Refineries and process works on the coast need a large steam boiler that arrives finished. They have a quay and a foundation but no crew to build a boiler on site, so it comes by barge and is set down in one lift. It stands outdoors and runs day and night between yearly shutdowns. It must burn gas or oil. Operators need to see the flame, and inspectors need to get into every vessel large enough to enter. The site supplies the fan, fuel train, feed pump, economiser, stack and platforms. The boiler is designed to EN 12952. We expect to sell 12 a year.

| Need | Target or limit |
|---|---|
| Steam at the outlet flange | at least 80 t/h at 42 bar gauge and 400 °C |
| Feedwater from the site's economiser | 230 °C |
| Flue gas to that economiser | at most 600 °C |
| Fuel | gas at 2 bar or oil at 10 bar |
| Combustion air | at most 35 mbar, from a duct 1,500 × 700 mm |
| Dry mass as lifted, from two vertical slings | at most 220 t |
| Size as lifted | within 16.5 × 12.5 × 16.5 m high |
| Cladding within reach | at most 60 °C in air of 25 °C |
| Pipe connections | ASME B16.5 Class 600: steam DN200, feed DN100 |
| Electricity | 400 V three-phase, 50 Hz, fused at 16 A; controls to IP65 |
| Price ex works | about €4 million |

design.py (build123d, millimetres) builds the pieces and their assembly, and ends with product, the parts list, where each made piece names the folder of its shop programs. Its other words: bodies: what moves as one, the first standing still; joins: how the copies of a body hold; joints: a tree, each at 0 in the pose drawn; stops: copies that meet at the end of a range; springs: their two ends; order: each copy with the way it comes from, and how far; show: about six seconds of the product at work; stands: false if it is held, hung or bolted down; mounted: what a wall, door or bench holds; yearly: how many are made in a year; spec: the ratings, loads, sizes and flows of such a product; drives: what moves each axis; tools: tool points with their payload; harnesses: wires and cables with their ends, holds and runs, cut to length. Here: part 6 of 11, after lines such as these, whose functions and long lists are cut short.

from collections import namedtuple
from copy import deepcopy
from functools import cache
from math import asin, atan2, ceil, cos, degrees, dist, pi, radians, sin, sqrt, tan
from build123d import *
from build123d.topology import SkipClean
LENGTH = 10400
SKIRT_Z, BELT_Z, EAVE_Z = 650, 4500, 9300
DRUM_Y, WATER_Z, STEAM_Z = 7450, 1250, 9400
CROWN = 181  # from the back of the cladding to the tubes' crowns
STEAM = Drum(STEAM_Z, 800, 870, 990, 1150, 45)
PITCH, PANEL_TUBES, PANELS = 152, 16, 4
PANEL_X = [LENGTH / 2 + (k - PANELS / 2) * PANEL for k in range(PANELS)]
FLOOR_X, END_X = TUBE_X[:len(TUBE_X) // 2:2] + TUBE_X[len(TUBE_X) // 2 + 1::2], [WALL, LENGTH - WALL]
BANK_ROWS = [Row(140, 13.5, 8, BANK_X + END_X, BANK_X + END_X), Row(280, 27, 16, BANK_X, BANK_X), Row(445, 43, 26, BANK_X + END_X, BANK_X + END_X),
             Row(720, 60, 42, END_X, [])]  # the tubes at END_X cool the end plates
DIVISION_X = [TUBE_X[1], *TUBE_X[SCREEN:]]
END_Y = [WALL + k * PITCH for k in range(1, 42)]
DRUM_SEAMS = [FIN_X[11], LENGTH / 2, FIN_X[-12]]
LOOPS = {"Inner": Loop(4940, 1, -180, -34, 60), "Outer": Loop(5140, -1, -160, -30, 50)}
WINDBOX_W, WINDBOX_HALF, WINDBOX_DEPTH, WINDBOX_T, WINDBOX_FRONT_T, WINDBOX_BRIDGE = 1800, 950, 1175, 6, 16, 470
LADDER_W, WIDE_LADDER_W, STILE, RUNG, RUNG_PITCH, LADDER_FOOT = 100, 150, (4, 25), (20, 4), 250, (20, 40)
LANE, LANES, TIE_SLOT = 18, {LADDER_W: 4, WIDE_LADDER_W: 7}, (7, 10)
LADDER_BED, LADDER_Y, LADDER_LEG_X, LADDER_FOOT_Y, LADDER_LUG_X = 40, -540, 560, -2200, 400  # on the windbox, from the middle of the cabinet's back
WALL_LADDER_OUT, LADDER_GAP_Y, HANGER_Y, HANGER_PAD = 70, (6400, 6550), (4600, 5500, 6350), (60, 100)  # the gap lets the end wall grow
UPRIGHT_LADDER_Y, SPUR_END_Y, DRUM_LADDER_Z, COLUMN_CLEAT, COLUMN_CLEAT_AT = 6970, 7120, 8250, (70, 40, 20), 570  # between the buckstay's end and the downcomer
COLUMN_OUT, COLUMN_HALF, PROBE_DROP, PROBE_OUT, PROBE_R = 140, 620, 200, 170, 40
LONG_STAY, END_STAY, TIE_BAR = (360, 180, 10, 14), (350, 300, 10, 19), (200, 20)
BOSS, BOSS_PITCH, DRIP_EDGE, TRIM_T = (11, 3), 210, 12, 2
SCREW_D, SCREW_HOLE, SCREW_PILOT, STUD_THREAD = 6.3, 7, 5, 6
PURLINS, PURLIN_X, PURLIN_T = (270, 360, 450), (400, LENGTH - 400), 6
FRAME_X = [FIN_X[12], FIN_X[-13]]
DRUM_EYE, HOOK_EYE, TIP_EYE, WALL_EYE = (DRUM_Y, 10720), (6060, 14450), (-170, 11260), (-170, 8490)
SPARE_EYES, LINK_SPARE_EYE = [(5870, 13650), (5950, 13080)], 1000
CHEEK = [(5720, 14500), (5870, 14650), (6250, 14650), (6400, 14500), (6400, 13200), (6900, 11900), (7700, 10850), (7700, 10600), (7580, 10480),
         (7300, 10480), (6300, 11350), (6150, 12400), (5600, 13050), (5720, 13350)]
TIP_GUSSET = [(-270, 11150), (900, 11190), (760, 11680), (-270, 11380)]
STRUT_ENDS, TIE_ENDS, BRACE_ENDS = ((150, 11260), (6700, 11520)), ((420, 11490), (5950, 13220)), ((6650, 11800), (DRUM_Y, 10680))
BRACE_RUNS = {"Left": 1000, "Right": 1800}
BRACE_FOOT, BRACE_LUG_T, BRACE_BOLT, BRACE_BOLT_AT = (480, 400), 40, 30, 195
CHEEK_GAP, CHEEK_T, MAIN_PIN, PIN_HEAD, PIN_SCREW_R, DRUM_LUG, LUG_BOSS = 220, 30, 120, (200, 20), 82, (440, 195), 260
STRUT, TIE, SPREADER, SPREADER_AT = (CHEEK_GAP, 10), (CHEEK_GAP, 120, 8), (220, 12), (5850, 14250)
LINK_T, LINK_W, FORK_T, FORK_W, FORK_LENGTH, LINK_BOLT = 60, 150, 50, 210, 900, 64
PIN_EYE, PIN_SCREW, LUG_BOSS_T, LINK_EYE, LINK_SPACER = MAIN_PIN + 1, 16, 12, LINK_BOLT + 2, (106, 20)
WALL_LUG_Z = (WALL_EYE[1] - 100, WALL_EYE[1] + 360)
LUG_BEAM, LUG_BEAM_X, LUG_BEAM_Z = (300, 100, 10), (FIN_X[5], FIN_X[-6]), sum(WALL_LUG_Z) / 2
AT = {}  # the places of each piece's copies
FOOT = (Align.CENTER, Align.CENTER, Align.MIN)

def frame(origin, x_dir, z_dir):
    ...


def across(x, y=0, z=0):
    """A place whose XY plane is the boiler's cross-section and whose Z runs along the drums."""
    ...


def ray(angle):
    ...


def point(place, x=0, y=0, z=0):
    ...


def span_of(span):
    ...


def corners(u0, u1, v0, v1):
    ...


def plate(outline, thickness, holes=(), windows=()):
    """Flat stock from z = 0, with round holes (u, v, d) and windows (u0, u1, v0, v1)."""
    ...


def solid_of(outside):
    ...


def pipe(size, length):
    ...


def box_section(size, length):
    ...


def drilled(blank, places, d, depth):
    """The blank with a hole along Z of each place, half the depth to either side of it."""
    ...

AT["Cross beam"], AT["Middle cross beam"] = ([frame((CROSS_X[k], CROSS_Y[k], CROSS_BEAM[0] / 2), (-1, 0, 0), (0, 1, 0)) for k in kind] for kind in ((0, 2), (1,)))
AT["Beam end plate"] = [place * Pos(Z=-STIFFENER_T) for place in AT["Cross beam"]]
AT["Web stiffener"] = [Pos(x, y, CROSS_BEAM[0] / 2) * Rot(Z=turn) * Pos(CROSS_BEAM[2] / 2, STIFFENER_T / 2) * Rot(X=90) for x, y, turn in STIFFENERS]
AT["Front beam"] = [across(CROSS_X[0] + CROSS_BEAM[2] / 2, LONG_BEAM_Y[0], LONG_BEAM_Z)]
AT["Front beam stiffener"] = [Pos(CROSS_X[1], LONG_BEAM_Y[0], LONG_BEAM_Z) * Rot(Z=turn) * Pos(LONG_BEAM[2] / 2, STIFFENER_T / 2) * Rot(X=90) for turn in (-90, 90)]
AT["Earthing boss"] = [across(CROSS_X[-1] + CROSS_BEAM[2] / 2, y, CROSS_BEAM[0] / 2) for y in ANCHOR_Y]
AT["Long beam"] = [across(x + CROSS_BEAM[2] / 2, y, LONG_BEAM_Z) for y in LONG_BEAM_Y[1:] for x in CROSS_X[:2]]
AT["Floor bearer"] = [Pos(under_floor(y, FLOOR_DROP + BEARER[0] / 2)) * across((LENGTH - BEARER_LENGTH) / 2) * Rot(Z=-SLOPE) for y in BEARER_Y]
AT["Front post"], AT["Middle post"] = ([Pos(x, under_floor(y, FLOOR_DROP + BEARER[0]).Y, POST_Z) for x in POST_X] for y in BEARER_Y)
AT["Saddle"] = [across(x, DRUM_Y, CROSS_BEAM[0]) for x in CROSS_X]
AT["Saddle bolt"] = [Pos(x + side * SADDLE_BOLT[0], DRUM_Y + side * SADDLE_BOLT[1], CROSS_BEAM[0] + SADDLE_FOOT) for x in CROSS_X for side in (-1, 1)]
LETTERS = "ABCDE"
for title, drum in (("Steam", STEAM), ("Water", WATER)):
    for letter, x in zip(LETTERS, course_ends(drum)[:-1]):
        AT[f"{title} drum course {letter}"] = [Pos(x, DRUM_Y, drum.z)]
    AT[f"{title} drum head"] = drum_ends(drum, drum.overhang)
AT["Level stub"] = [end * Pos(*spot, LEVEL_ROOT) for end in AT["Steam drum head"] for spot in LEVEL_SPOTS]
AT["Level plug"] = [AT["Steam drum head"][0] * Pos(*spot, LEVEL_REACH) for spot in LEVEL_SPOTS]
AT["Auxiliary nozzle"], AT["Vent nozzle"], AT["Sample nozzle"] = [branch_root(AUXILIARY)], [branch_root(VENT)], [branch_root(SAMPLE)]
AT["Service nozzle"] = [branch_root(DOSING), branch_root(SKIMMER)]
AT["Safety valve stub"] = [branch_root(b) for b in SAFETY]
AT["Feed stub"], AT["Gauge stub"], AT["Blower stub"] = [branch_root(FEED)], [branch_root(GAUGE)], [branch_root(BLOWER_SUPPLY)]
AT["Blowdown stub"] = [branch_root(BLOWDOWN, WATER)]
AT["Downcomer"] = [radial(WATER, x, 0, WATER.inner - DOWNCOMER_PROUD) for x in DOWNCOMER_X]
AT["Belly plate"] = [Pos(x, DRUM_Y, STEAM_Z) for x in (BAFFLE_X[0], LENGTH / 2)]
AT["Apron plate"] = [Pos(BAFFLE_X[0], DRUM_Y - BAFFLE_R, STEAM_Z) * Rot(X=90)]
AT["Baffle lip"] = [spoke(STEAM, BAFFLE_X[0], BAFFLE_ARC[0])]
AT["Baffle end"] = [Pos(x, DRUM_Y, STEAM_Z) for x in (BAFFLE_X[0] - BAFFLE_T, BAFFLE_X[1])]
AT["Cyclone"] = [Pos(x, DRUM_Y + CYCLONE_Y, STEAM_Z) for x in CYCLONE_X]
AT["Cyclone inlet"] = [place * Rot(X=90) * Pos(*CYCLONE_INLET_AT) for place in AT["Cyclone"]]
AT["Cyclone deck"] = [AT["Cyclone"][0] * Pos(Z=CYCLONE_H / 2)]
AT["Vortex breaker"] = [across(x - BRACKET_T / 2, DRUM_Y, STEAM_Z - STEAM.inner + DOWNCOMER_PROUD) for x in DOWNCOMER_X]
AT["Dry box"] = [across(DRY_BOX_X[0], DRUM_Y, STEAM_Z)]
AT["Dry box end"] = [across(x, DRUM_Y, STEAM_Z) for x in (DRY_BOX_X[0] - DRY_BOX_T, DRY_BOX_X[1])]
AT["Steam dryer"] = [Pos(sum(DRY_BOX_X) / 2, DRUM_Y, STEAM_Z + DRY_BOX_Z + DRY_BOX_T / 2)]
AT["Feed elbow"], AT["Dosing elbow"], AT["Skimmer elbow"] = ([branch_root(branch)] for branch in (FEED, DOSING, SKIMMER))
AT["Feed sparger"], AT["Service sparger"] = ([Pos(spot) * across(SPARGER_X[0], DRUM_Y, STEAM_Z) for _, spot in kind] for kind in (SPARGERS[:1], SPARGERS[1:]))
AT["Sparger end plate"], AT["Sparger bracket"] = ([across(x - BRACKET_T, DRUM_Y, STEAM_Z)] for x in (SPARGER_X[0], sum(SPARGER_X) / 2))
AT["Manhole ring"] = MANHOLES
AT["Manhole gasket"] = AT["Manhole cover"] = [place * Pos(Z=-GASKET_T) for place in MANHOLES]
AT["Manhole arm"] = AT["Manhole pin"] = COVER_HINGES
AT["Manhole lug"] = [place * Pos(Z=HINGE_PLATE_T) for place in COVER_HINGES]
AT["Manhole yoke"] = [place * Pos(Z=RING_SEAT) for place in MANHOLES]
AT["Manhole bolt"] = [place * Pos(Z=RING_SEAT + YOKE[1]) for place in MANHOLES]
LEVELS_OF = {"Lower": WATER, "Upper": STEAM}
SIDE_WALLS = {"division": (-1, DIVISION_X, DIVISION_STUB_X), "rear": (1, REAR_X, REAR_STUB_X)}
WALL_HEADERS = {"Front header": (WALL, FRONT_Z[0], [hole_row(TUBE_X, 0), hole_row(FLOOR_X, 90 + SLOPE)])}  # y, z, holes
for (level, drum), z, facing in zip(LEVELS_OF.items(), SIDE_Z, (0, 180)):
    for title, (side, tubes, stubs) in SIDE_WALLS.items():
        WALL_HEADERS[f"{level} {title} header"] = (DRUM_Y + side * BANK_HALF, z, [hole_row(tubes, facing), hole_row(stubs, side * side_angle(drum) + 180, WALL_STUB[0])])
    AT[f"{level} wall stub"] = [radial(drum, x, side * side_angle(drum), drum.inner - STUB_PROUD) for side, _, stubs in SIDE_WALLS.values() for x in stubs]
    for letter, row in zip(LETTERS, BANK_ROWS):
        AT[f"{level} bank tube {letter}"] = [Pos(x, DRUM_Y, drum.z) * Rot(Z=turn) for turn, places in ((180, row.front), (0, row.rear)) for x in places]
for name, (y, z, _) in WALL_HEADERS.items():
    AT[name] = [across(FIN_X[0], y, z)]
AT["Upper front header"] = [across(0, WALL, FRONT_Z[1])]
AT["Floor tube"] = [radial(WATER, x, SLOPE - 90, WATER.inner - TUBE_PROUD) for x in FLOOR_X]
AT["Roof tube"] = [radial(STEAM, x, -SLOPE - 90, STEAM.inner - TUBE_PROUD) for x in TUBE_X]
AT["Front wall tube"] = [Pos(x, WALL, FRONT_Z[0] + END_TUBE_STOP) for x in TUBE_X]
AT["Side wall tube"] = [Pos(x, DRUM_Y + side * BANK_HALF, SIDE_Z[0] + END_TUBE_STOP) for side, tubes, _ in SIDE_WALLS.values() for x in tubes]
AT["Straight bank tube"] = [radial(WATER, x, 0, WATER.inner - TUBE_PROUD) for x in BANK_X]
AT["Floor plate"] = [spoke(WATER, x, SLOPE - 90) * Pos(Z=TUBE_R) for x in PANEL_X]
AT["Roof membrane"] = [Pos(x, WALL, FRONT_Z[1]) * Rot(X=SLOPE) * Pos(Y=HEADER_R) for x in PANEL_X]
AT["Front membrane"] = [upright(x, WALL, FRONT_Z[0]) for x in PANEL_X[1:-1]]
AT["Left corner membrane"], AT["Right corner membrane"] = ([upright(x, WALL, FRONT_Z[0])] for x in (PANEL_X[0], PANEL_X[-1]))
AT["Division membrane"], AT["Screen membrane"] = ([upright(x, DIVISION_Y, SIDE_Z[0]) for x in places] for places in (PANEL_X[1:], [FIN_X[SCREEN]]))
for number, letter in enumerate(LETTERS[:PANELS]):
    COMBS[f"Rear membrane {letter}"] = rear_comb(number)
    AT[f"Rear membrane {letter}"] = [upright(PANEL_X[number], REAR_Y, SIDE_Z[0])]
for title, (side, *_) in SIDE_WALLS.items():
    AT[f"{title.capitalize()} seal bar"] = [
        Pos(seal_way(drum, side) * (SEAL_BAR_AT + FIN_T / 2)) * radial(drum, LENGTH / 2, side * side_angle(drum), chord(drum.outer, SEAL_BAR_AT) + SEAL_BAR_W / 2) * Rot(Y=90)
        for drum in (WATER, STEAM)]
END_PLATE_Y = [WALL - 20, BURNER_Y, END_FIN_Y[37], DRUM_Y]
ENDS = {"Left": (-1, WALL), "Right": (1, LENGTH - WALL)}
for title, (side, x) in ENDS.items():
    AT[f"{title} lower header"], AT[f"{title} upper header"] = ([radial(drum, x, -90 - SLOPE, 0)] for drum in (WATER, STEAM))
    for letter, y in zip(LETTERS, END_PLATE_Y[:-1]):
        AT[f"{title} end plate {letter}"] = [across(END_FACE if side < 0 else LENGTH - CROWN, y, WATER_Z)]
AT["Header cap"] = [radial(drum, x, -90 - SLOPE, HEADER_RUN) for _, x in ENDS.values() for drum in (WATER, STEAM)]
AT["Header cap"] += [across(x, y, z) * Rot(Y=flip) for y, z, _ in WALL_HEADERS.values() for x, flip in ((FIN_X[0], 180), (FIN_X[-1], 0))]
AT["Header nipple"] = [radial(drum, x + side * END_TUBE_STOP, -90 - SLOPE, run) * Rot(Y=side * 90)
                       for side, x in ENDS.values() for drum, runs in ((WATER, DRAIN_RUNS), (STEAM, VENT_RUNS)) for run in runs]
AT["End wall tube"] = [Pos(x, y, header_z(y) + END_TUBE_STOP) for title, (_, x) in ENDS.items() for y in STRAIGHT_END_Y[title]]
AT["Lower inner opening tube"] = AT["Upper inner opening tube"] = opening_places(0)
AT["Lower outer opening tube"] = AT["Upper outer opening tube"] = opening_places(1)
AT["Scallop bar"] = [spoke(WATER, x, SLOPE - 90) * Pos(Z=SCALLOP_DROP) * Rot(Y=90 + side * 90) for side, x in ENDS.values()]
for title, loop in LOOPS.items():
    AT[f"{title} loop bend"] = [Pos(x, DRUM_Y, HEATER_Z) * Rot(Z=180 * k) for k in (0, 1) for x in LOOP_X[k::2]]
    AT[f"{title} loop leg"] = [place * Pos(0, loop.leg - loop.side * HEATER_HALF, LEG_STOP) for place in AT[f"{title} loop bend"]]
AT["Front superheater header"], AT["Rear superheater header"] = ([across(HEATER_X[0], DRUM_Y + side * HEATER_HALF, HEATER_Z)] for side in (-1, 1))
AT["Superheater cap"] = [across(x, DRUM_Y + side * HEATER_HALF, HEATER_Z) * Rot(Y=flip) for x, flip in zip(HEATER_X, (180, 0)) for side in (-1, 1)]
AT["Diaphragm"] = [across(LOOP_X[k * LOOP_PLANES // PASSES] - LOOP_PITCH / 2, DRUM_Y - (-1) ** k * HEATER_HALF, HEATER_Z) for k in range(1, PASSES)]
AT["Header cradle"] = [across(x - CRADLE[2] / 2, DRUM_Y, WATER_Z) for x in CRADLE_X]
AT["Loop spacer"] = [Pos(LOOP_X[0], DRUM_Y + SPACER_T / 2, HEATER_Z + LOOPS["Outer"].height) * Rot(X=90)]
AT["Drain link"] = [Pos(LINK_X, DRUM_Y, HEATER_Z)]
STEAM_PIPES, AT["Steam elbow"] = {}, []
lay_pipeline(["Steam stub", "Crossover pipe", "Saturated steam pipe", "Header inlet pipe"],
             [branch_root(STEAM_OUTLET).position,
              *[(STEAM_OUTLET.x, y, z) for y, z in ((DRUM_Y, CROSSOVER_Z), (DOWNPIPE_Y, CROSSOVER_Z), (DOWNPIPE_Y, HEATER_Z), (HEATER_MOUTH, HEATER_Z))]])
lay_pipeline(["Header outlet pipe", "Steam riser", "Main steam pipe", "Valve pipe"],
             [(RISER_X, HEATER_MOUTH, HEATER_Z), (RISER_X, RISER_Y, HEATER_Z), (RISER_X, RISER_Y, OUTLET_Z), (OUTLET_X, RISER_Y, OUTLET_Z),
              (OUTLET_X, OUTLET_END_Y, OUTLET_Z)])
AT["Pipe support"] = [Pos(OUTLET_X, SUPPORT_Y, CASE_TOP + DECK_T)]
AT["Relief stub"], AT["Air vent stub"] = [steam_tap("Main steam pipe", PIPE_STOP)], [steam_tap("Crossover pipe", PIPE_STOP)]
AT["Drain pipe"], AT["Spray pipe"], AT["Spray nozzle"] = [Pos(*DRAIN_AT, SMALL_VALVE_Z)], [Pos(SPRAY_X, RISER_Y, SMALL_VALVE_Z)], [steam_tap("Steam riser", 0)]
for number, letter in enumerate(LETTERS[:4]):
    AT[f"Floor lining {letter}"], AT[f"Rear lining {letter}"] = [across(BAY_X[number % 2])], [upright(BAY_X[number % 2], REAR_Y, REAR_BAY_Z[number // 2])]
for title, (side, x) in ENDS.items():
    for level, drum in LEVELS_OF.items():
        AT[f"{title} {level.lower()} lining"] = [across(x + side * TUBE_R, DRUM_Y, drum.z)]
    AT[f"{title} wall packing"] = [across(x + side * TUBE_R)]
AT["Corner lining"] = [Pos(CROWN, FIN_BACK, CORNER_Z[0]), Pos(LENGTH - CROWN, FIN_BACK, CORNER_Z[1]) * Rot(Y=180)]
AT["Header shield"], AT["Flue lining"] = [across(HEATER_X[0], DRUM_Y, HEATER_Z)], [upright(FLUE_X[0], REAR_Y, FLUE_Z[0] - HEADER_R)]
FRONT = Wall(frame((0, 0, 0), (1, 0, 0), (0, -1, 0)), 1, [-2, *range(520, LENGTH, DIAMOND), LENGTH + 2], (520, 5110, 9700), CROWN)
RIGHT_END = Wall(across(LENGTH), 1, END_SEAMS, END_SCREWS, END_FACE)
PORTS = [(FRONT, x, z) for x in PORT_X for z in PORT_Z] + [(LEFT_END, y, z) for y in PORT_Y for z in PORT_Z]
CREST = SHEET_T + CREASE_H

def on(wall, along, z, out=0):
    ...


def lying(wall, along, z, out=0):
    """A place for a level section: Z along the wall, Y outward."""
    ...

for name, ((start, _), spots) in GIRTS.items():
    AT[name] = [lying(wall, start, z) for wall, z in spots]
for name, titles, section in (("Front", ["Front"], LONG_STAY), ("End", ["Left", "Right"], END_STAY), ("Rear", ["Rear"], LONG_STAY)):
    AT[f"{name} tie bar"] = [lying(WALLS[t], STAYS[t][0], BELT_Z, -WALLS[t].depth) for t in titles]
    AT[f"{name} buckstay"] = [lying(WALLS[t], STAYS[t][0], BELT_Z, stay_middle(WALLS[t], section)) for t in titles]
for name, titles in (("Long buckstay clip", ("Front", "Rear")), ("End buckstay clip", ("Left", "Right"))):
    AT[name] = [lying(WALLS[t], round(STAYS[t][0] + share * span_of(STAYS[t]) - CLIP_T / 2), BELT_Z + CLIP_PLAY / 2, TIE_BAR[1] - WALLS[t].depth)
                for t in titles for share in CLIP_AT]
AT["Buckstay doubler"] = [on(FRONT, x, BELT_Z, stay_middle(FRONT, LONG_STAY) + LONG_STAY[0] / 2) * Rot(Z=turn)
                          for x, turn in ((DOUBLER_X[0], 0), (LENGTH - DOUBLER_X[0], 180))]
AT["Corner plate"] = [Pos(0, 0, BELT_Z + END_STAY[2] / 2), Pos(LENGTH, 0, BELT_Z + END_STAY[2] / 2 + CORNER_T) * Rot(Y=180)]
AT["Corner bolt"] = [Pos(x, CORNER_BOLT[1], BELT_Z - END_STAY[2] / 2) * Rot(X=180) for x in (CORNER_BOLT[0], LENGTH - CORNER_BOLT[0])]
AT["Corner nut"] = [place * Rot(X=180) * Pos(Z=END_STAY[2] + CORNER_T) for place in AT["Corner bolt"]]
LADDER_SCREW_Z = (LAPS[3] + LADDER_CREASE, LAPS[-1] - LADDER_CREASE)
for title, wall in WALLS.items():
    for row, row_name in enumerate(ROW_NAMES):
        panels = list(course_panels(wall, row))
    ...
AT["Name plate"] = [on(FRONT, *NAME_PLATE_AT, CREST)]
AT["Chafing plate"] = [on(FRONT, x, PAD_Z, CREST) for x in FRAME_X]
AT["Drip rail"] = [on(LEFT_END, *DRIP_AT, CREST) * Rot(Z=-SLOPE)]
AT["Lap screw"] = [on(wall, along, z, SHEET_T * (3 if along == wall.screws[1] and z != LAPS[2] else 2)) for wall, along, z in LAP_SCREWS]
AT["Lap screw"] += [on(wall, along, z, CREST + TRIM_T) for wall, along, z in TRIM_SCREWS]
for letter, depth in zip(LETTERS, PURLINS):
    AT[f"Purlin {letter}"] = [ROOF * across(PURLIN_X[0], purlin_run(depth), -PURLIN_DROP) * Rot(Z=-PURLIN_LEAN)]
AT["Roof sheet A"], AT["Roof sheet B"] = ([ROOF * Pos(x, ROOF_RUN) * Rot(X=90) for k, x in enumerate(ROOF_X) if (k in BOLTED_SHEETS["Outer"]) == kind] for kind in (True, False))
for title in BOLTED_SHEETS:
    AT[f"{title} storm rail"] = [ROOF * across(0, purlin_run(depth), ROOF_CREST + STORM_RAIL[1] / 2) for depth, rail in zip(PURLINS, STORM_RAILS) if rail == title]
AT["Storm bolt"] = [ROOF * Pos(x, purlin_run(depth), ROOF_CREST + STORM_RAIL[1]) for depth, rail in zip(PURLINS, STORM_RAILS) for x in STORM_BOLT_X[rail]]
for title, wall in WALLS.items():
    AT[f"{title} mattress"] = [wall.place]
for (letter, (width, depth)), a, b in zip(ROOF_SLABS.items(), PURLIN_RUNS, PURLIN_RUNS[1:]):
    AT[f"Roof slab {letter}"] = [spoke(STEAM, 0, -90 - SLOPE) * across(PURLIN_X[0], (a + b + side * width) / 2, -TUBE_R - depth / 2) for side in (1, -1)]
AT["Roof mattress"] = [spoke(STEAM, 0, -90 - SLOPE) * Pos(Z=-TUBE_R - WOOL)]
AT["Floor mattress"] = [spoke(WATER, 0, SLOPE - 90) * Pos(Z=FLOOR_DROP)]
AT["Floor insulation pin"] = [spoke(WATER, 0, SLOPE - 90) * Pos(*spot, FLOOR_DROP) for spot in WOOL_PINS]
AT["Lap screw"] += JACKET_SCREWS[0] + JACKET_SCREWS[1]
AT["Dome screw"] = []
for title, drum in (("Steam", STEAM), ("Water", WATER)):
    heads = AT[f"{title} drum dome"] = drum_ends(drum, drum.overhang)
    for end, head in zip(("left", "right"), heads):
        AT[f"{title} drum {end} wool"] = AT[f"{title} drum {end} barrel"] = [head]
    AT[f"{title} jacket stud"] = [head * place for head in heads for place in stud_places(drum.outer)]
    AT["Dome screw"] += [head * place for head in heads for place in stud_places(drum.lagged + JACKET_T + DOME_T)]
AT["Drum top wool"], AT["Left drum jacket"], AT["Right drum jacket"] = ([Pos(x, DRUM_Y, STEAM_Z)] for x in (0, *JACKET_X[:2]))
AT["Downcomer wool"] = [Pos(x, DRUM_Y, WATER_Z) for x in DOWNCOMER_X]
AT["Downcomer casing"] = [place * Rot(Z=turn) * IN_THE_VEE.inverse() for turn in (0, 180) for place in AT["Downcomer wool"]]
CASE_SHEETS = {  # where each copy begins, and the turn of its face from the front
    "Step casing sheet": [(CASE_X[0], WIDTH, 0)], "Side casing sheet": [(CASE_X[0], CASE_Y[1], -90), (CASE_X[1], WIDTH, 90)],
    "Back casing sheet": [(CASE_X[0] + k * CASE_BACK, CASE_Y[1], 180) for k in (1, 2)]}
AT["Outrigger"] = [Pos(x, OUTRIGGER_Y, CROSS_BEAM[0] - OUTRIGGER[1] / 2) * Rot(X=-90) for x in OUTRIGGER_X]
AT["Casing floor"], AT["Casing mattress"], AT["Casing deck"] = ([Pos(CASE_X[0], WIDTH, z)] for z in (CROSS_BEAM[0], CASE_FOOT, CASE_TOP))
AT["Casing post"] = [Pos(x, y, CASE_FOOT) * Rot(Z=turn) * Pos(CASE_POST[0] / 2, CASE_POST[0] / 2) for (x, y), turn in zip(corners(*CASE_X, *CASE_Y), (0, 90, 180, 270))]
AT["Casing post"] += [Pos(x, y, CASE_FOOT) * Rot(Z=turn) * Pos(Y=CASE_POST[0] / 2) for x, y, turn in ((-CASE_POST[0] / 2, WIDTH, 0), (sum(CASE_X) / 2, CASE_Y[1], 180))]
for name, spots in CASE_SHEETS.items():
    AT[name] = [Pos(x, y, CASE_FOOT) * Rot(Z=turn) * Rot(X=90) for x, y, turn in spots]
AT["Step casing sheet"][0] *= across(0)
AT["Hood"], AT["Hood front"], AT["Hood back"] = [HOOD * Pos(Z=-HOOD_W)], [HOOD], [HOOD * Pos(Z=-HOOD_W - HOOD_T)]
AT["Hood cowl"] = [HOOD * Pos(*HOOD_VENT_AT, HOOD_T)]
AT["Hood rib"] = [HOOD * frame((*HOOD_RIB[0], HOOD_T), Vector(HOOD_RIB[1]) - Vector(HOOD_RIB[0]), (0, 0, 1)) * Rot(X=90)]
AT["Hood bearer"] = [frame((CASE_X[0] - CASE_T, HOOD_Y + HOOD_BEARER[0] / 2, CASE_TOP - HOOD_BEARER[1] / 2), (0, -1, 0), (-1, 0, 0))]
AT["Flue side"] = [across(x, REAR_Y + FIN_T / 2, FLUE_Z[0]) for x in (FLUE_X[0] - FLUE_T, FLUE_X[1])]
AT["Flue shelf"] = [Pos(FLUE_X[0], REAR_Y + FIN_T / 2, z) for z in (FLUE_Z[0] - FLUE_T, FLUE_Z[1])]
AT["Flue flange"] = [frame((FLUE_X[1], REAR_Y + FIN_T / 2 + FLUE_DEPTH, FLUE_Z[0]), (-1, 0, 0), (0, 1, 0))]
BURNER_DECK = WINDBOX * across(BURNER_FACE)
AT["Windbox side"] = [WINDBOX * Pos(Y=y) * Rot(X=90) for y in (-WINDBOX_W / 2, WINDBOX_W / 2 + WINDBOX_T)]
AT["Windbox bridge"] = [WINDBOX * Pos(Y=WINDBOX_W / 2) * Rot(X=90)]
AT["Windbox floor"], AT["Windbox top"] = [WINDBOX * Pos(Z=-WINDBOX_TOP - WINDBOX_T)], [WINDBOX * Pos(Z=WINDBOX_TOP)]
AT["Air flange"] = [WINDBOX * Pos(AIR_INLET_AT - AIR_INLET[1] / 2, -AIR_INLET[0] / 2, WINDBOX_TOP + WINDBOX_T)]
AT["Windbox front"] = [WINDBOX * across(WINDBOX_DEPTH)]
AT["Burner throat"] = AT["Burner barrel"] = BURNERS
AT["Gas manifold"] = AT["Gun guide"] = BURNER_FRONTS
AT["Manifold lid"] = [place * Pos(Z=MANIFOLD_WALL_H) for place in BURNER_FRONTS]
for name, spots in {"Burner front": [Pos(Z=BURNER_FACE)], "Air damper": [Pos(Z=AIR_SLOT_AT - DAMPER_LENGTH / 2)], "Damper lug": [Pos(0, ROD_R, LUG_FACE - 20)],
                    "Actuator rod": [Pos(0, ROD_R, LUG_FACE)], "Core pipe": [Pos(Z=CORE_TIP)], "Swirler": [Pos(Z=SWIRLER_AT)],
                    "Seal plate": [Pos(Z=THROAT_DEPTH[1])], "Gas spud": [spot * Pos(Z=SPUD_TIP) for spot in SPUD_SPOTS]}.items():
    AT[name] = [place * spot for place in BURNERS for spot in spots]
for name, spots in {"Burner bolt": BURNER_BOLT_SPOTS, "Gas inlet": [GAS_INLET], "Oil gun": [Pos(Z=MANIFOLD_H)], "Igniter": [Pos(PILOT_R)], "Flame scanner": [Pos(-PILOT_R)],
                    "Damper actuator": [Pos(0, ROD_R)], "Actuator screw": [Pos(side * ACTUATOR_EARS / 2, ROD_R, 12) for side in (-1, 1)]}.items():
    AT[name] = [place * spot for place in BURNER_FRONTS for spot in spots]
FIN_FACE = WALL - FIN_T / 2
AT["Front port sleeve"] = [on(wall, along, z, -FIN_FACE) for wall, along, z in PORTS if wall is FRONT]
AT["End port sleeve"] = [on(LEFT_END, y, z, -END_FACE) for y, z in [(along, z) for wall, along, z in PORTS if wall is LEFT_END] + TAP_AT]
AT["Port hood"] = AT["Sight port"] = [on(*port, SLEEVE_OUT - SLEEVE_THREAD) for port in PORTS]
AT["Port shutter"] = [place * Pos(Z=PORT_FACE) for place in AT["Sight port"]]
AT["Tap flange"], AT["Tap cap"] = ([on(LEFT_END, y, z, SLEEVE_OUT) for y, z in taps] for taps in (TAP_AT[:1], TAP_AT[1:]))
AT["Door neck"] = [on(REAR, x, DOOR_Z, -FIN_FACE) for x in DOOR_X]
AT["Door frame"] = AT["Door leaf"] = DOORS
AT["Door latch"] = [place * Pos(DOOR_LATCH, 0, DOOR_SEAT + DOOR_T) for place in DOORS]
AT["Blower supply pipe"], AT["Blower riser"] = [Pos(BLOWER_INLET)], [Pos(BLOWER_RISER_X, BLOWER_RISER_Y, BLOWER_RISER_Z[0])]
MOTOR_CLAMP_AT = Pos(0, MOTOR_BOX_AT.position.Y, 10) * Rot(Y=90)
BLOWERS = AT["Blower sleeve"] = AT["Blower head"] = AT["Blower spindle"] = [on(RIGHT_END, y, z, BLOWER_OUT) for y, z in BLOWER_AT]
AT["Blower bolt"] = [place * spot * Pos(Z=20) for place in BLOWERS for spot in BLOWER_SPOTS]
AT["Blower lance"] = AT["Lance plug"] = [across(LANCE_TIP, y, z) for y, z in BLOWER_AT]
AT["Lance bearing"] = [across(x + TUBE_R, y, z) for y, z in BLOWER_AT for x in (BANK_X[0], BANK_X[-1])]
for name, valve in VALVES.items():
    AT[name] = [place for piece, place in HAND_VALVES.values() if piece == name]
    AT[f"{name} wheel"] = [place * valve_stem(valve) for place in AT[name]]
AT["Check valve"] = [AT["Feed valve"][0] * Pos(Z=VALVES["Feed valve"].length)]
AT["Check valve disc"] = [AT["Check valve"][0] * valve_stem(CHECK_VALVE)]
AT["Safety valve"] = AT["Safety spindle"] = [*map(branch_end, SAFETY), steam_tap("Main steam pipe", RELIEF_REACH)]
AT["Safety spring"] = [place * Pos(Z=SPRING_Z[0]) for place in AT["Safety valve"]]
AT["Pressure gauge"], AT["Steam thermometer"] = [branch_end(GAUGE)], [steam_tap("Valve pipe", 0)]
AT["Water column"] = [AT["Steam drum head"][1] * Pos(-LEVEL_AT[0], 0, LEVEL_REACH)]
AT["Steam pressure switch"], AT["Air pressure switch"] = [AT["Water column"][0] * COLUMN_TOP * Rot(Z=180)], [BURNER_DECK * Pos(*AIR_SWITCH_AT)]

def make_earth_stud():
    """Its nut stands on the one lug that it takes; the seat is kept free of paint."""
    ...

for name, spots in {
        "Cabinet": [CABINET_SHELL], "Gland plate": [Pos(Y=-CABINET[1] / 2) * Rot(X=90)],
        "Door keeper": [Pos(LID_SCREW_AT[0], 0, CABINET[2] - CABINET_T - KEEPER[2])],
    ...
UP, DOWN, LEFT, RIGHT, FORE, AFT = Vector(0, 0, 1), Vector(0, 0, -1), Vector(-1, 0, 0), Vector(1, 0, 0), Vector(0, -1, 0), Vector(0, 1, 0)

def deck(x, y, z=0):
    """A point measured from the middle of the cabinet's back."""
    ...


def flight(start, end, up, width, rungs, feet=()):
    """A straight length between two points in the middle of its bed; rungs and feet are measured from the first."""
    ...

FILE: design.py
def ladder(flights):
    """Rungs lie across two stiles, so that a cable can leave anywhere. Each lane has a slot on either side for its ties."""
    under = (Align.CENTER, Align.MAX, Align.CENTER)
    with BuildPart() as part:
        for place, length, width, rungs, feet in flights.values():
            with Locations(place):
                with Locations(*[(0, 0, z) for z in rungs]):
                    Box(width, RUNG[1], RUNG[0], align=under)
                    with GridLocations(LANE, 0, LANES[width] + 1, 1):
                        Box(TIE_SLOT[0], RUNG[1], TIE_SLOT[1], align=under, mode=Mode.SUBTRACT)
                with Locations((0, -RUNG[1])), GridLocations(width - STILE[0], 0, 2, 1):
                    with Locations((0, 0, length / 2)):
                        Box(*STILE, length, align=under)
                    if feet:
                        with Locations(*[(0, -STILE[1], z) for z in feet]):
                            Box(LADDER_FOOT[0], LADDER_BED - LADDER_DEPTH, LADDER_FOOT[1], align=under)
    return part.part


def make_windbox_cable_ladder():
    """It stands on weld-on feet round the burners, and hangs under the buckstay. Its lug takes the cabinet's earth strap."""
    web = BELT_Z - END_STAY[2] / 2
    with BuildPart() as part:
        add(ladder(WINDBOX_FLIGHTS))
        with Locations(*[(LENGTH + WALL_LADDER_OUT - RUNG[1] - STILE[1] / 2, y, web) for y in HANGER_Y]):
            Box(*HANGER_PAD, RUNG[1], align=(Align.CENTER, Align.CENTER, Align.MAX))
            Box(STILE[1], STILE[0], web - LADDER_Z - WIDE_LADDER_W / 2, align=(Align.CENTER, Align.CENTER, Align.MAX))
        with Locations(LADDER_LUG):
            Box(*LADDER_FOOT, RUNG[1], align=(Align.CENTER, Align.CENTER, Align.MAX))
            add(make_earth_stud())
    return part.part


def make_drum_cable_ladder():
    """It is screwed to the cladding, passes under the steam drum, and stands off the hot water column on two weld-on arms."""
    cleat = COLUMN.Y - COLUMN_CLEAT[0]
    with BuildPart() as part:
        add(ladder(DRUM_FLIGHTS))
        with Locations(*[on(RIGHT_END, UPRIGHT_LADDER_Y, z, CREST) for z in LADDER_SCREW_Z]):
            Box(LADDER_W, LADDER_FOOT[1], TRIM_T, align=FOOT)
            Cylinder(SCREW_HOLE / 2, TRIM_T, align=FOOT, mode=Mode.SUBTRACT)
        with Locations(*[(COLUMN.X, cleat, COLUMN.Z + side * COLUMN_CLEAT_AT) for side in (-1, 1)]):
            Box(COLUMN_CLEAT[2], RUNG[1], COLUMN_CLEAT[1], align=(Align.CENTER, Align.MAX, Align.CENTER))
            Box(STILE[0], cleat - COLUMN_LADDER_Y + RUNG[1], STILE[1], align=(Align.CENTER, Align.MAX, Align.CENTER))
    return part.part


LADDER_DEPTH, LADDER_Z, COLUMN = RUNG[1] + STILE[1], BELT_Z + LADDER_Y, Vector(point(AT["Water column"][0], z=COLUMN_OUT))
LADDER_LUG = BURNER_DECK * Pos(LADDER_LUG_X, LADDER_Y + (WIDE_LADDER_W + LADDER_FOOT[1]) / 2, LADDER_BED)
LADDER_CORNER = deck(WINDBOX_W / 2 + WINDBOX_T + LADDER_BED, LADDER_Y, LADDER_BED)
WALL_BED_X, UPRIGHT_BED_X = LENGTH + WALL_LADDER_OUT, LENGTH + CREST + LADDER_DEPTH
BELLY_LADDER_Y, SPUR_Z = UPRIGHT_LADDER_Y - LADDER_W + STILE[0], (BLOWERS[1] * MOTOR_CLAMP_AT).position.Z
COLUMN_LADDER_X, COLUMN_LADDER_Y = COLUMN.X + (LADDER_W - STILE[0]) / 2, BELLY_LADDER_Y - LADDER_W / 2 + RUNG[1]
LEG_RUNGS = [*range(210, 1500, RUNG_PITCH), *range(1860, 3700, RUNG_PITCH)]
WINDBOX_FLIGHTS = {
    "cross": flight(deck(-LADDER_LEG_X - LADDER_W / 2, LADDER_Y, LADDER_BED), LADDER_CORNER, RIGHT, WIDE_LADDER_W, (210, 460, 760, 1010, 1390), (610, 1390)),
    "left": flight(*[deck(-LADDER_LEG_X, y, LADDER_BED) for y in (LADDER_FOOT_Y, 1450)], RIGHT, LADDER_W, LEG_RUNGS, (100, 1300, 2450, 3550)),
    "right": flight(*[deck(LADDER_LEG_X, y, LADDER_BED) for y in (LADDER_FOOT_Y, 950)], RIGHT, LADDER_W, LEG_RUNGS[:-2], (100, 1300, 2200, 3050)),
    "side": flight(LADDER_CORNER, Vector(WALL_BED_X - LADDER_DEPTH, LADDER_CORNER.Y, LADDER_Z), AFT, WIDE_LADDER_W, (170, 390, 610, 830), (170, 830)),
    "wall": flight(*[Vector(WALL_BED_X, y, LADDER_Z) for y in (LADDER_CORNER.Y - LADDER_DEPTH, LADDER_GAP_Y[0])], RIGHT, WIDE_LADDER_W, range(200, 2300, RUNG_PITCH))}
DRUM_FLIGHTS = {
    "stub": flight(*[Vector(UPRIGHT_BED_X, y, LADDER_Z) for y in (LADDER_GAP_Y[1], SPUR_END_Y)], RIGHT, WIDE_LADDER_W, (20, 270, 550)),
    "spur": flight(*[Vector(UPRIGHT_BED_X, y, SPUR_Z) for y in (UPRIGHT_LADDER_Y + LADDER_W / 2, SPUR_END_Y)], RIGHT, LADDER_W, (80,)),
    "upright": flight(*[Vector(UPRIGHT_BED_X, UPRIGHT_LADDER_Y, z) for z in (LADDER_Z - WIDE_LADDER_W / 2, DRUM_LADDER_Z)], RIGHT, LADDER_W, range(215, 4300, RUNG_PITCH)),
    "belly": flight(*[Vector(x, BELLY_LADDER_Y, DRUM_LADDER_Z) for x in (LENGTH + CREST, COLUMN_LADDER_X + LADDER_W / 2)], UP, LADDER_W, range(300, 2100, RUNG_PITCH)),
    "column": flight(*[Vector(COLUMN_LADDER_X, COLUMN_LADDER_Y, z) for z in (DRUM_LADDER_Z - LADDER_DEPTH, COLUMN.Z + COLUMN_HALF)], AFT, LADDER_W, range(180, 1700, RUNG_PITCH))}
AT["Windbox cable ladder"], AT["Drum cable ladder"] = [Pos()], [Pos()]

# ---------------------------------------------------------------- Lifting frame, pinned on for shipment

def about(origin, points):
    return [(y - origin[0], z - origin[1]) for y, z in points]


def member(x, ends):
    (y0, z0), (y1, z1) = ends
    return frame((x, y0, z0), (1, 0, 0), (0, y1 - y0, z1 - z0))


def make_drum_lug():
    width, thickness = DRUM_LUG
    with BuildPart() as part:
        with BuildSketch():
            Circle(width / 2)
            Rectangle(width, DRUM_EYE[1] - STEAM_Z, align=(Align.CENTER, Align.MAX))
            Circle(PIN_EYE / 2, mode=Mode.SUBTRACT)
            with Locations((0, STEAM_Z - DRUM_EYE[1])):
                Circle(STEAM.outer, mode=Mode.SUBTRACT)
        extrude(amount=thickness / 2, both=True)
    return part.part


def make_lug_boss():
    return pipe((LUG_BOSS, (LUG_BOSS - PIN_EYE) / 2), LUG_BOSS_T)


def make_link_spacer():
    return pipe(LINK_SPACER, (CHEEK_GAP - LINK_T) / 2 - 0.5)


def make_lug_beam():
    """Spreads the moment of the wall lugs over the front tubes."""
    return box_section(LUG_BEAM, span_of(LUG_BEAM_X))


def make_wall_lug():
    (low, high), nose, half = WALL_LUG_Z, WALL_EYE[0] - 100, LUG_BEAM[0] / 2
    jaw = [(FIN_FACE, LUG_BEAM_Z - half), (CROWN - LUG_BEAM[1], LUG_BEAM_Z - half), (CROWN - LUG_BEAM[1], LUG_BEAM_Z + half), (FIN_FACE, LUG_BEAM_Z + half)]
    outline = [(FIN_FACE, low), *jaw, (FIN_FACE, high), (-CREST, high), (nose, WALL_EYE[1] + 60), (nose, low + 40), (nose + 40, low)]
    return plate(about(WALL_EYE, outline), LINK_T, [(0, 0, LINK_EYE)])


def make_frame_cheek():
    eyes = [(*spot, PIN_EYE) for spot in about(DRUM_EYE, (DRUM_EYE, HOOK_EYE, *SPARE_EYES))]
    screws = [(y, z + PIN_SCREW_R, PIN_SCREW) for y, z in about(DRUM_EYE, (DRUM_EYE, HOOK_EYE))]  # M16
    return plate(about(DRUM_EYE, CHEEK), CHEEK_T, eyes + screws)


def make_tip_gusset():
    return plate(about(TIP_EYE, TIP_GUSSET), CHEEK_T, [(0, 0, LINK_EYE)])


def make_frame_strut():
    """The plates that seal the ends of the frame's hollow members are left out."""
    return pipe(STRUT, round(dist(*STRUT_ENDS)))


def make_frame_tie():
    return box_section(TIE, round(dist(*TIE_ENDS)))


def make_frame_brace(title):
    """Stays a post along the drum; both its ends are mitred to upright plates."""
    with BuildPart() as part:
        with Locations((0, 0, -STRUT[0])):
            add(pipe(STRUT, BRACES[title].length + 2 * STRUT[0]))
        for height, keep in ((0, Keep.TOP), (BRACES[title].length, Keep.BOTTOM)):
            split(bisect_by=Plane((0, 0, height), z_dir=ray(-BRACE_MITRES[title])), keep=keep)
    return part.part


def make_brace_foot():
    width, height = BRACE_FOOT
    return plate(corners(-width / 2, width / 2, -height / 2, height / 2), CHEEK_T, [(side * BRACE_BOLT_AT, 0, BRACE_BOLT) for side in (-1, 1)])  # M30


def make_brace_lug():
    (width, height), drop = BRACE_FOOT, STEAM_Z - BRACE_ENDS[1][1]
    return plate(corners(-width / 2, width / 2, drop, height / 2), BRACE_LUG_T,
                 [(0, drop, 2 * STEAM.outer), *[(side * BRACE_BOLT_AT, 0, BRACE_BOLT + 3) for side in (-1, 1)]])


def make_spreader():
    return pipe(SPREADER, span_of(FRAME_X) - 2 * CHEEK_FACE)


def make_spreader_knee():
    return plate([(0, 0), (450, 0), (450, -30), (30, -450), (0, -450)], 20)


def eye_bar(width, length, thickness):
    with BuildPart() as part:
        with BuildSketch():
            Circle(width / 2)
            Rectangle(width, length, align=(Align.CENTER, Align.MIN))
            Circle(LINK_EYE / 2, mode=Mode.SUBTRACT)
        extrude(amount=thickness)
    return part.part


def make_hanger_link():
    return drilled(eye_bar(LINK_W, TIP_EYE[1] - WALL_EYE[1] - FORK_LENGTH / 2, LINK_T), [Pos(Y=LINK_SPARE_EYE)], LINK_EYE, 2 * LINK_T)


def make_hanger_fork():
    return eye_bar(FORK_W, FORK_LENGTH, FORK_T)


def make_frame_pin():
    return drilled(solid_of(FRAME_PIN_PROFILE), [Pos(0, PIN_SCREW_R, -CHEEK_FACE)], PIN_SCREW + 2, 2 * PIN_HEAD[1])


CHEEK_FACE = CHEEK_GAP / 2 + CHEEK_T
FRAME_PIN_PROFILE = [(PIN_HEAD[0] / 2, -CHEEK_FACE - PIN_HEAD[1]), (PIN_HEAD[0] / 2, -CHEEK_FACE), (MAIN_PIN / 2, -CHEEK_FACE), (MAIN_PIN / 2, CHEEK_FACE + 15),
                     (MAIN_PIN / 2 - 6, CHEEK_FACE + 25)]
BRACES = {title: Vector(run, *BRACE_ENDS[0]) - Vector(0, *BRACE_ENDS[1]) for title, run in BRACE_RUNS.items()}
BRACE_MITRES = {title: brace.get_angle(Vector(1, 0, 0)) for title, brace in BRACES.items()}
BRACE_X = [x - CHEEK_FACE - run for x, run in zip(FRAME_X, BRACE_RUNS.values())]
AT["Drum lug"] = [across(x, *DRUM_EYE) for x in FRAME_X]
AT["Frame pin"] = [across(x, *eye) for eye in (DRUM_EYE, HOOK_EYE) for x in FRAME_X]
AT["Lug beam"] = [lying(FRONT, LUG_BEAM_X[0], LUG_BEAM_Z, LUG_BEAM[1] / 2 - CROWN)]
AT["Pin screw"] = [place * Pos(0, PIN_SCREW_R, -CHEEK_FACE - PIN_HEAD[1]) * Rot(Y=180) for place in AT["Frame pin"]]
AT["Lug boss"], AT["Link spacer"] = ([across(x, *eye) * Rot(Y=turn) * Pos(Z=thickness / 2) for x in FRAME_X for turn in (180, 0)]
                                     for eye, thickness in ((DRUM_EYE, DRUM_LUG[1]), (TIP_EYE, LINK_T)))
AT["Wall lug"] = [across(x - LINK_T / 2, *WALL_EYE) for x in FRAME_X]
AT["Frame cheek"], AT["Tip gusset"] = ([across(x + offset, *eye) for x in FRAME_X for offset in (-CHEEK_FACE, CHEEK_GAP / 2)] for eye in (DRUM_EYE, TIP_EYE))
AT["Frame strut"], AT["Frame tie"] = ([member(x, ends) for x in FRAME_X] for ends in (STRUT_ENDS, TIE_ENDS))
for x, (title, brace) in zip(BRACE_X, BRACES.items()):
    AT[f"{title} frame brace"] = [frame((x, *BRACE_ENDS[1]), brace.cross(Vector(1, 0, 0)), brace)]
AT["Brace foot"], AT["Brace lug"] = ([across(x - back, *BRACE_ENDS[1]) for x in BRACE_X] for back in (CHEEK_T, CHEEK_T + BRACE_LUG_T))
AT["Brace bolt"] = [place * Pos(side * BRACE_BOLT_AT) * Rot(Y=180) for place in AT["Brace lug"] for side in (-1, 1)]
AT["Spreader"] = [across(FRAME_X[0] + CHEEK_FACE, *SPREADER_AT)]
AT["Spreader knee"] = [Pos(x + side * CHEEK_FACE, SPREADER_AT[0], SPREADER_AT[1] - SPREADER[0] / 2) * Rot(Z=90 - side * 90) * Rot(X=90) * Pos(Z=-10) for x, side in zip(FRAME_X, (1, -1))]
AT["Hanger link"] = [across(x - LINK_T / 2, *TIP_EYE) * Rot(Z=180) for x in FRAME_X]
AT["Hanger fork"] = [across(x + offset, *WALL_EYE) for x in FRAME_X for offset in (-LINK_T / 2 - FORK_T, LINK_T / 2)]
AT["Tip bolt"], AT["Fork bolt"] = [across(x + CHEEK_FACE, *TIP_EYE) for x in FRAME_X], [across(x + LINK_T / 2 + FORK_T, *WALL_EYE) for x in FRAME_X]
AT["Link nut"] = [across(x - face, *eye) * Rot(Y=180) for face, eye in ((CHEEK_FACE, TIP_EYE), (LINK_T / 2 + FORK_T, WALL_EYE)) for x in FRAME_X]


# ---------------------------------------------------------------- What holds what

def every(*pieces):
    return [f"{piece}-{k + 1}" for piece in pieces for k in range(len(AT[piece]))]


def some(piece, *numbers):
    return [f"{piece}-{k}" for k in numbers]


def lettered(piece, count):
    return [f"{piece} {letter}" for letter in LETTERS[:count]]


def where(copy):
    piece, _, number = copy.rpartition("-")
    return AT[piece][int(number) - 1].position


def joined(kind, first, second):
    """Joins copies in their order; the shorter list is shared out evenly. A piece's name stands for all its copies."""
    first, second = (every(side) if isinstance(side, str) else side for side in (first, second))
    count = max(len(first), len(second))
    return [[first[k * len(first) // count], second[k * len(second) // count], kind] for k in range(count)]


def joined_along(kind, copies, targets, seams, way=RIGHT):
    """Joins each copy to the one of targets, a row parted at seams, at which it lies."""
    return [[copy, targets[sum(where(copy).dot(way) > seam for seam in seams)], kind] for copy in copies]


def joined_across(kind, first, second):
    return [[a, b, kind] for a in first for b in second]


def standing_at(copies, places):
    return [copy for copy in copies if any(abs(where(copy).X - x) < 1 for x in places)]


def halves(copies):
    return copies[:len(copies) // 2], copies[len(copies) // 2:]


STEAM_SHELL, WATER_SHELL = every(*lettered("Steam drum course", 4)), every(*lettered("Water drum course", 4))
BANK = {level: every(*lettered(f"{level} bank tube", len(BANK_ROWS))) for level in LEVELS_OF}
LOOP_BENDS, LOOP_LEGS = ([f"{title} loop {length}" for title in LOOPS] for length in ("bend", "leg"))
HEATER_HEADERS = every("Front superheater header", "Rear superheater header")
FRONT_TUBES, SIDE_TUBES = every("Front wall tube"), every("Side wall tube")
DIVISION_TUBES, REAR_TUBES = SIDE_TUBES[:len(DIVISION_X)], SIDE_TUBES[len(DIVISION_X):]
END_TUBES = {"Left": every("End wall tube")[:len(END_Y)], "Right": every("End wall tube")[len(END_Y):]}
LOWER_OPENING, UPPER_OPENING = (every(f"{level} inner opening tube", f"{level} outer opening tube") for level in ("Lower", "Upper"))
DIVISION_PANELS, REAR_PANELS = every("Screen membrane", "Division membrane"), every(*lettered("Rear membrane", PANELS))
END_LININGS = [f"{end} {level} lining" for end in ENDS for level in ("lower", "upper")]
LININGS = [*lettered("Floor lining", 4), *lettered("Rear lining", 4), *END_LININGS, "Header shield", "Flue lining"]
STEAM_BRANCHES = every("Auxiliary nozzle", "Vent nozzle", "Sample nozzle", "Service nozzle", "Safety valve stub", "Steam stub", "Feed stub", "Gauge stub",
                       "Blower stub")
POSTS, PURLIN_ROW = every("Front post", "Middle post"), every(*lettered("Purlin", len(PURLINS)))
FRONT_PANELS = every("Left corner membrane", "Front membrane", "Right corner membrane")
END_PLATES = {end: every(*lettered(f"{end} end plate", 3)) for end in ENDS}
SLEEVES = every("Front port sleeve", "End port sleeve")
DRUM_PIPES, DRUM_ELBOWS = every("Feed sparger", "Service sparger"), every("Feed elbow", "Dosing elbow", "Skimmer elbow")
WINDBOX_SHELVES = every("Windbox floor", "Windbox bridge", "Windbox top")
DRUM_WOOLS, DRUM_BARRELS = ([f"{drum} drum {end} {layer}" for drum in ("Steam", "Water") for end in ("left", "right")] for layer in ("wool", "barrel"))
FRAME_BRACES = every("Left frame brace", "Right frame brace")
FRAME_MEMBERS = [[f"{piece}-{n}" for piece in ("Frame strut", "Frame tie")] for n in (1, 2)]

JOINS = [
    *joined("weld", "Long beam", 2 * every("Cross beam")), *joined("weld", every("Long beam") + ["Front beam stiffener-2"], "Middle cross beam"),
    *joined("weld", "Front beam", every("Cross beam", "Front beam stiffener", "Front post")), *joined("weld", "Beam end plate", "Cross beam"),
    *joined("weld", "Middle post", some("Long beam", 1, 2)), *joined("weld", POSTS, "Floor bearer"),
    *joined_along("weld", every("Web stiffener"), ["Cross beam-1", "Middle cross beam-1", "Cross beam-2"], FRAME_X),
    *joined("weld", "Saddle", [WATER_SHELL[k] for k in (0, 1, 3)]),
    # submerged-arc girth seams and set-in branches
    *joined("weld", STEAM_SHELL[1:], STEAM_SHELL[:-1]), *joined("weld", "Steam drum head", STEAM_SHELL[::3]),
    *joined("weld", WATER_SHELL[1:], WATER_SHELL[:-1]), *joined("weld", "Water drum head", WATER_SHELL[::3]),
    *joined("weld", "Level stub", "Steam drum head"), *joined("weld", "Manhole ring", every("Steam drum head", "Water drum head")),
    *joined("weld", "Manhole lug", "Manhole ring"), *joined("weld", "Manhole arm", "Manhole cover"), *joined("weld", "Manhole pin", "Manhole lug"),
    *joined("press", "Manhole gasket", "Manhole cover"),  # it is only pushed onto the spigot by hand
    *joined_along("weld", STEAM_BRANCHES + every("Downcomer", "Left upper header", "Right upper header"), STEAM_SHELL, DRUM_SEAMS),
    *joined_along("weld", every("Blowdown stub", "Downcomer", "Left lower header", "Right lower header"), WATER_SHELL, DRUM_SEAMS),
    # drum internals
    *joined_across("weld", every("Baffle lip", "Apron plate"), STEAM_SHELL + every("Belly plate")), *joined("weld", "Baffle end", "Belly plate"),
    *joined("weld", "Cyclone inlet", "Apron plate"), *joined("weld", "Cyclone inlet", "Cyclone"), *joined("weld", "Cyclone", "Cyclone deck"),
    *joined("weld", "Vortex breaker", "Downcomer"),
    *joined_along("weld", every("Baffle end", "Dry box end", "Sparger end plate", "Sparger bracket"), STEAM_SHELL, DRUM_SEAMS),
    *joined("weld", every("Dry box end", "Steam dryer"), "Dry box"), *joined_across("weld", DRUM_PIPES, every("Sparger end plate", "Sparger bracket")),
    *joined("weld", 2 * DRUM_ELBOWS, DRUM_PIPES + every("Feed stub", "Service nozzle")),
    *joined_along("crimp", every("Floor tube", "Straight bank tube") + BANK["Lower"], WATER_SHELL, DRUM_SEAMS),
    *joined_along("crimp", every("Roof tube", "Straight bank tube") + BANK["Upper"], STEAM_SHELL, DRUM_SEAMS),
    # the walls' headers
    *joined("weld", every("Floor tube", "Front wall tube"), "Front header"),
    *joined("weld", every("Roof tube", "Front wall tube", "Left upper header", "Right upper header"), "Upper front header"),
    *joined("weld", every("Header cap")[4:], every(*WALL_HEADERS)),
    *[join for level in LEVELS_OF
      for join in joined_along("weld", SIDE_TUBES + every(f"{level} wall stub"), every(f"{level} division header", f"{level} rear header"), [DRUM_Y], AFT)],
    *joined_along("weld", every("Lower wall stub", "Header cradle"), WATER_SHELL, DRUM_SEAMS), *joined_along("weld", every("Upper wall stub"), STEAM_SHELL, DRUM_SEAMS),
    # butt welds between tube lengths
    *joined("weld", BANK["Upper"], BANK["Lower"]), *joined("weld", UPPER_OPENING, LOWER_OPENING), *joined("weld", every(*LOOP_BENDS), every(*LOOP_LEGS)),
    # fin seams; the seal welds from panel to panel, and to the headers and end plates, aren't all listed
    *joined_along("weld", every("Floor tube"), every("Floor plate"), PANEL_X[1:]),
    *joined_along("weld", every("Roof tube"), every("Roof membrane"), PANEL_X[1:]),
    *joined_along("weld", FRONT_TUBES, FRONT_PANELS, PANEL_X[1:]),
    *joined_along("weld", DIVISION_TUBES[1:], DIVISION_PANELS, PANEL_X[1:]),
    *joined_along("weld", REAR_TUBES, REAR_PANELS, PANEL_X[1:]),
    *joined("weld", every("Division seal bar", "Rear seal bar"), [f"{level} {title} header-1" for title in SIDE_WALLS for level in LEVELS_OF]),
    *joined("weld", every("Division seal bar", "Rear seal bar"), 2 * (WATER_SHELL + STEAM_SHELL)),
    *joined("glue", every(*LININGS), 2 * some("Floor plate", 2, 3) + 2 * REAR_PANELS[1:3] + 2 * ["Left end plate C-1"] + 2 * ["Right end plate C-1"]
            + ["Front superheater header-1", "Flue side-1"]),
    # end walls and superheater
    *[join for end, tubes in END_TUBES.items() for level in ("lower", "upper") for join in joined("weld", tubes, f"{end} {level} header")],
    *[join for end, tubes in END_TUBES.items() for join in joined_along("weld", tubes, END_PLATES[end], END_PLATE_Y[1:-1], AFT)],

    *joined("weld", 4 * every("Left end plate C", "Right end plate C"),
            every("Left end plate B", "Right end plate B") + REAR_PANELS[::3] + WATER_SHELL[::3] + STEAM_SHELL[::3]),
    *joined_along("weld", standing_at(BANK["Lower"] + BANK["Upper"], END_X), every("Left end plate C", "Right end plate C"), [LENGTH / 2]),
    *joined("weld", LOWER_OPENING, "Right lower header"), *joined("weld", UPPER_OPENING, "Right upper header"),
    *joined("weld", some("Header cap", 1, 2, 3, 4), every("Left lower header", "Left upper header", "Right lower header", "Right upper header")),
    *joined("weld", "Header nipple", [f"{end} {level} header-1" for end in ENDS for level in ("lower", "upper", "upper")]),
    *joined("weld", "Scallop bar", every("Floor plate")[::3]),
    *joined("weld", every(*LOOP_LEGS), HEATER_HEADERS + HEATER_HEADERS[::-1]), *joined("weld", every(*LOOP_BENDS), HEATER_HEADERS[::-1] + HEATER_HEADERS),
    *joined("weld", "Loop spacer", "Outer loop bend"),
    *joined("weld", "Superheater cap", 2 * HEATER_HEADERS), *joined_along("weld", every("Diaphragm"), HEATER_HEADERS, [DRUM_Y], AFT),
    *joined("weld", every("Header outlet pipe", "Header inlet pipe"), "Rear superheater header"), *joined("weld", "Drain link", HEATER_HEADERS),
    *joined("weld", "Steam elbow", every("Steam stub", "Crossover pipe", "Saturated steam pipe", "Header outlet pipe", "Steam riser", "Main steam pipe")),
    *joined("weld", "Steam elbow", every("Crossover pipe", "Saturated steam pipe", "Header inlet pipe", "Steam riser", "Main steam pipe", "Valve pipe")),
    # buckstays, girts and studs
    *joined_across("weld", every("Front tie bar", "Front girt"), FRONT_TUBES[1::20]),
    *joined("weld", "Lug beam", [tube for tube in FRONT_TUBES if LUG_BEAM_X[0] < where(tube).X < LUG_BEAM_X[1]] + every("Wall lug")),
    *joined_across("weld", PURLIN_ROW, every("Roof tube")[3::18]),
    *joined_across("weld", every("Rear tie bar", "Rear girt"), REAR_TUBES[12::8]), *joined("weld", "Flue girt", REAR_TUBES[12:24:11]),
    *[join for bar in every("End tie bar", "End girt") for join in joined("weld", [bar], END_PLATES["Left" if where(bar).X < LENGTH / 2 else "Right"])],
    *joined("weld", "Short windbox girt", "Right end plate A"), *joined_across("weld", every("Long windbox girt"), END_PLATES["Right"][1:]),
    # a buckstay is welded only to its middle clip; the wall grows from there, and the other clips slide along the cooler beam
    *joined("weld", every("Long buckstay clip", "End buckstay clip"), every("Front tie bar", "Rear tie bar", "End tie bar")),
    *joined("weld", every("Long buckstay clip", "End buckstay clip")[1::3], every("Front buckstay", "Rear buckstay", "End buckstay")),
    *joined("weld", every("Buckstay doubler", "Corner plate"), "Front buckstay"),
    *joined("weld", "Floor insulation pin", "Floor plate"), *joined_across("rests", every("Roof mattress", "Roof slab A", "Roof slab B"), every("Roof tube")[::9]),
    *joined("weld", "Steam jacket stud", "Steam drum head"), *joined("weld", "Water jacket stud", "Water drum head"),
    *joined_along("weld", every("Drum lug", "Brace lug"), STEAM_SHELL, DRUM_SEAMS), *joined("weld", "Lug boss", "Drum lug"),
    *joined("weld", *halves(every("Downcomer casing"))),
    # header casing, hood and flue
    *joined("weld", "Outrigger", ["Long beam-3"]), *joined("weld", every("Outrigger", "Casing post"), "Casing floor"),
    *joined("weld", every(*CASE_SHEETS), some("Casing post", 1, 5, 1, 4, 2, 3, 4, 6, 3, 6)),
    *joined("weld", every("Casing post", "Hood", "Hood bearer", "Pipe support"), "Casing deck"), *joined("weld", every("Hood front", "Hood back"), "Hood"),
    *joined("weld", every("Hood cowl", "Hood rib"), "Hood front"), *joined("weld", "Hood bearer", ["Side casing sheet-1"]),
    *joined_across("weld", every("Flue side", "Flue shelf"), [REAR_PANELS[-1], "Flue flange-1"]),
    # windbox and burners
    *joined("weld", "Windbox side", END_PLATES["Right"][:2]), *joined_across("weld", every("Windbox side"), WINDBOX_SHELVES + every("Seal plate", "Windbox front")),
    *joined("weld", "Air flange", "Windbox top"), *joined("weld", "Swirler", "Core pipe"), *joined("weld", "Damper lug", "Air damper"),
    *[join for piece in ("Burner barrel", "Core pipe", "Gas spud", "Gun guide", "Gas manifold") for join in joined("weld", piece, "Burner front")],
    *joined("weld", "Gas inlet", "Gas manifold"), *joined("weld", "Manifold lid", "Gas manifold"), *joined("weld", "Manifold lid", "Gun guide"),
    # wall fittings and valves
    *joined_along("weld", every("Front port sleeve", "Wall lug"), FRONT_PANELS, PANEL_X[1:]),
    *joined_along("weld", every("End port sleeve"), END_PLATES["Left"], END_PLATE_Y[1:-1], AFT), *joined("weld", "Port hood", SLEEVES[:len(PORTS)]),
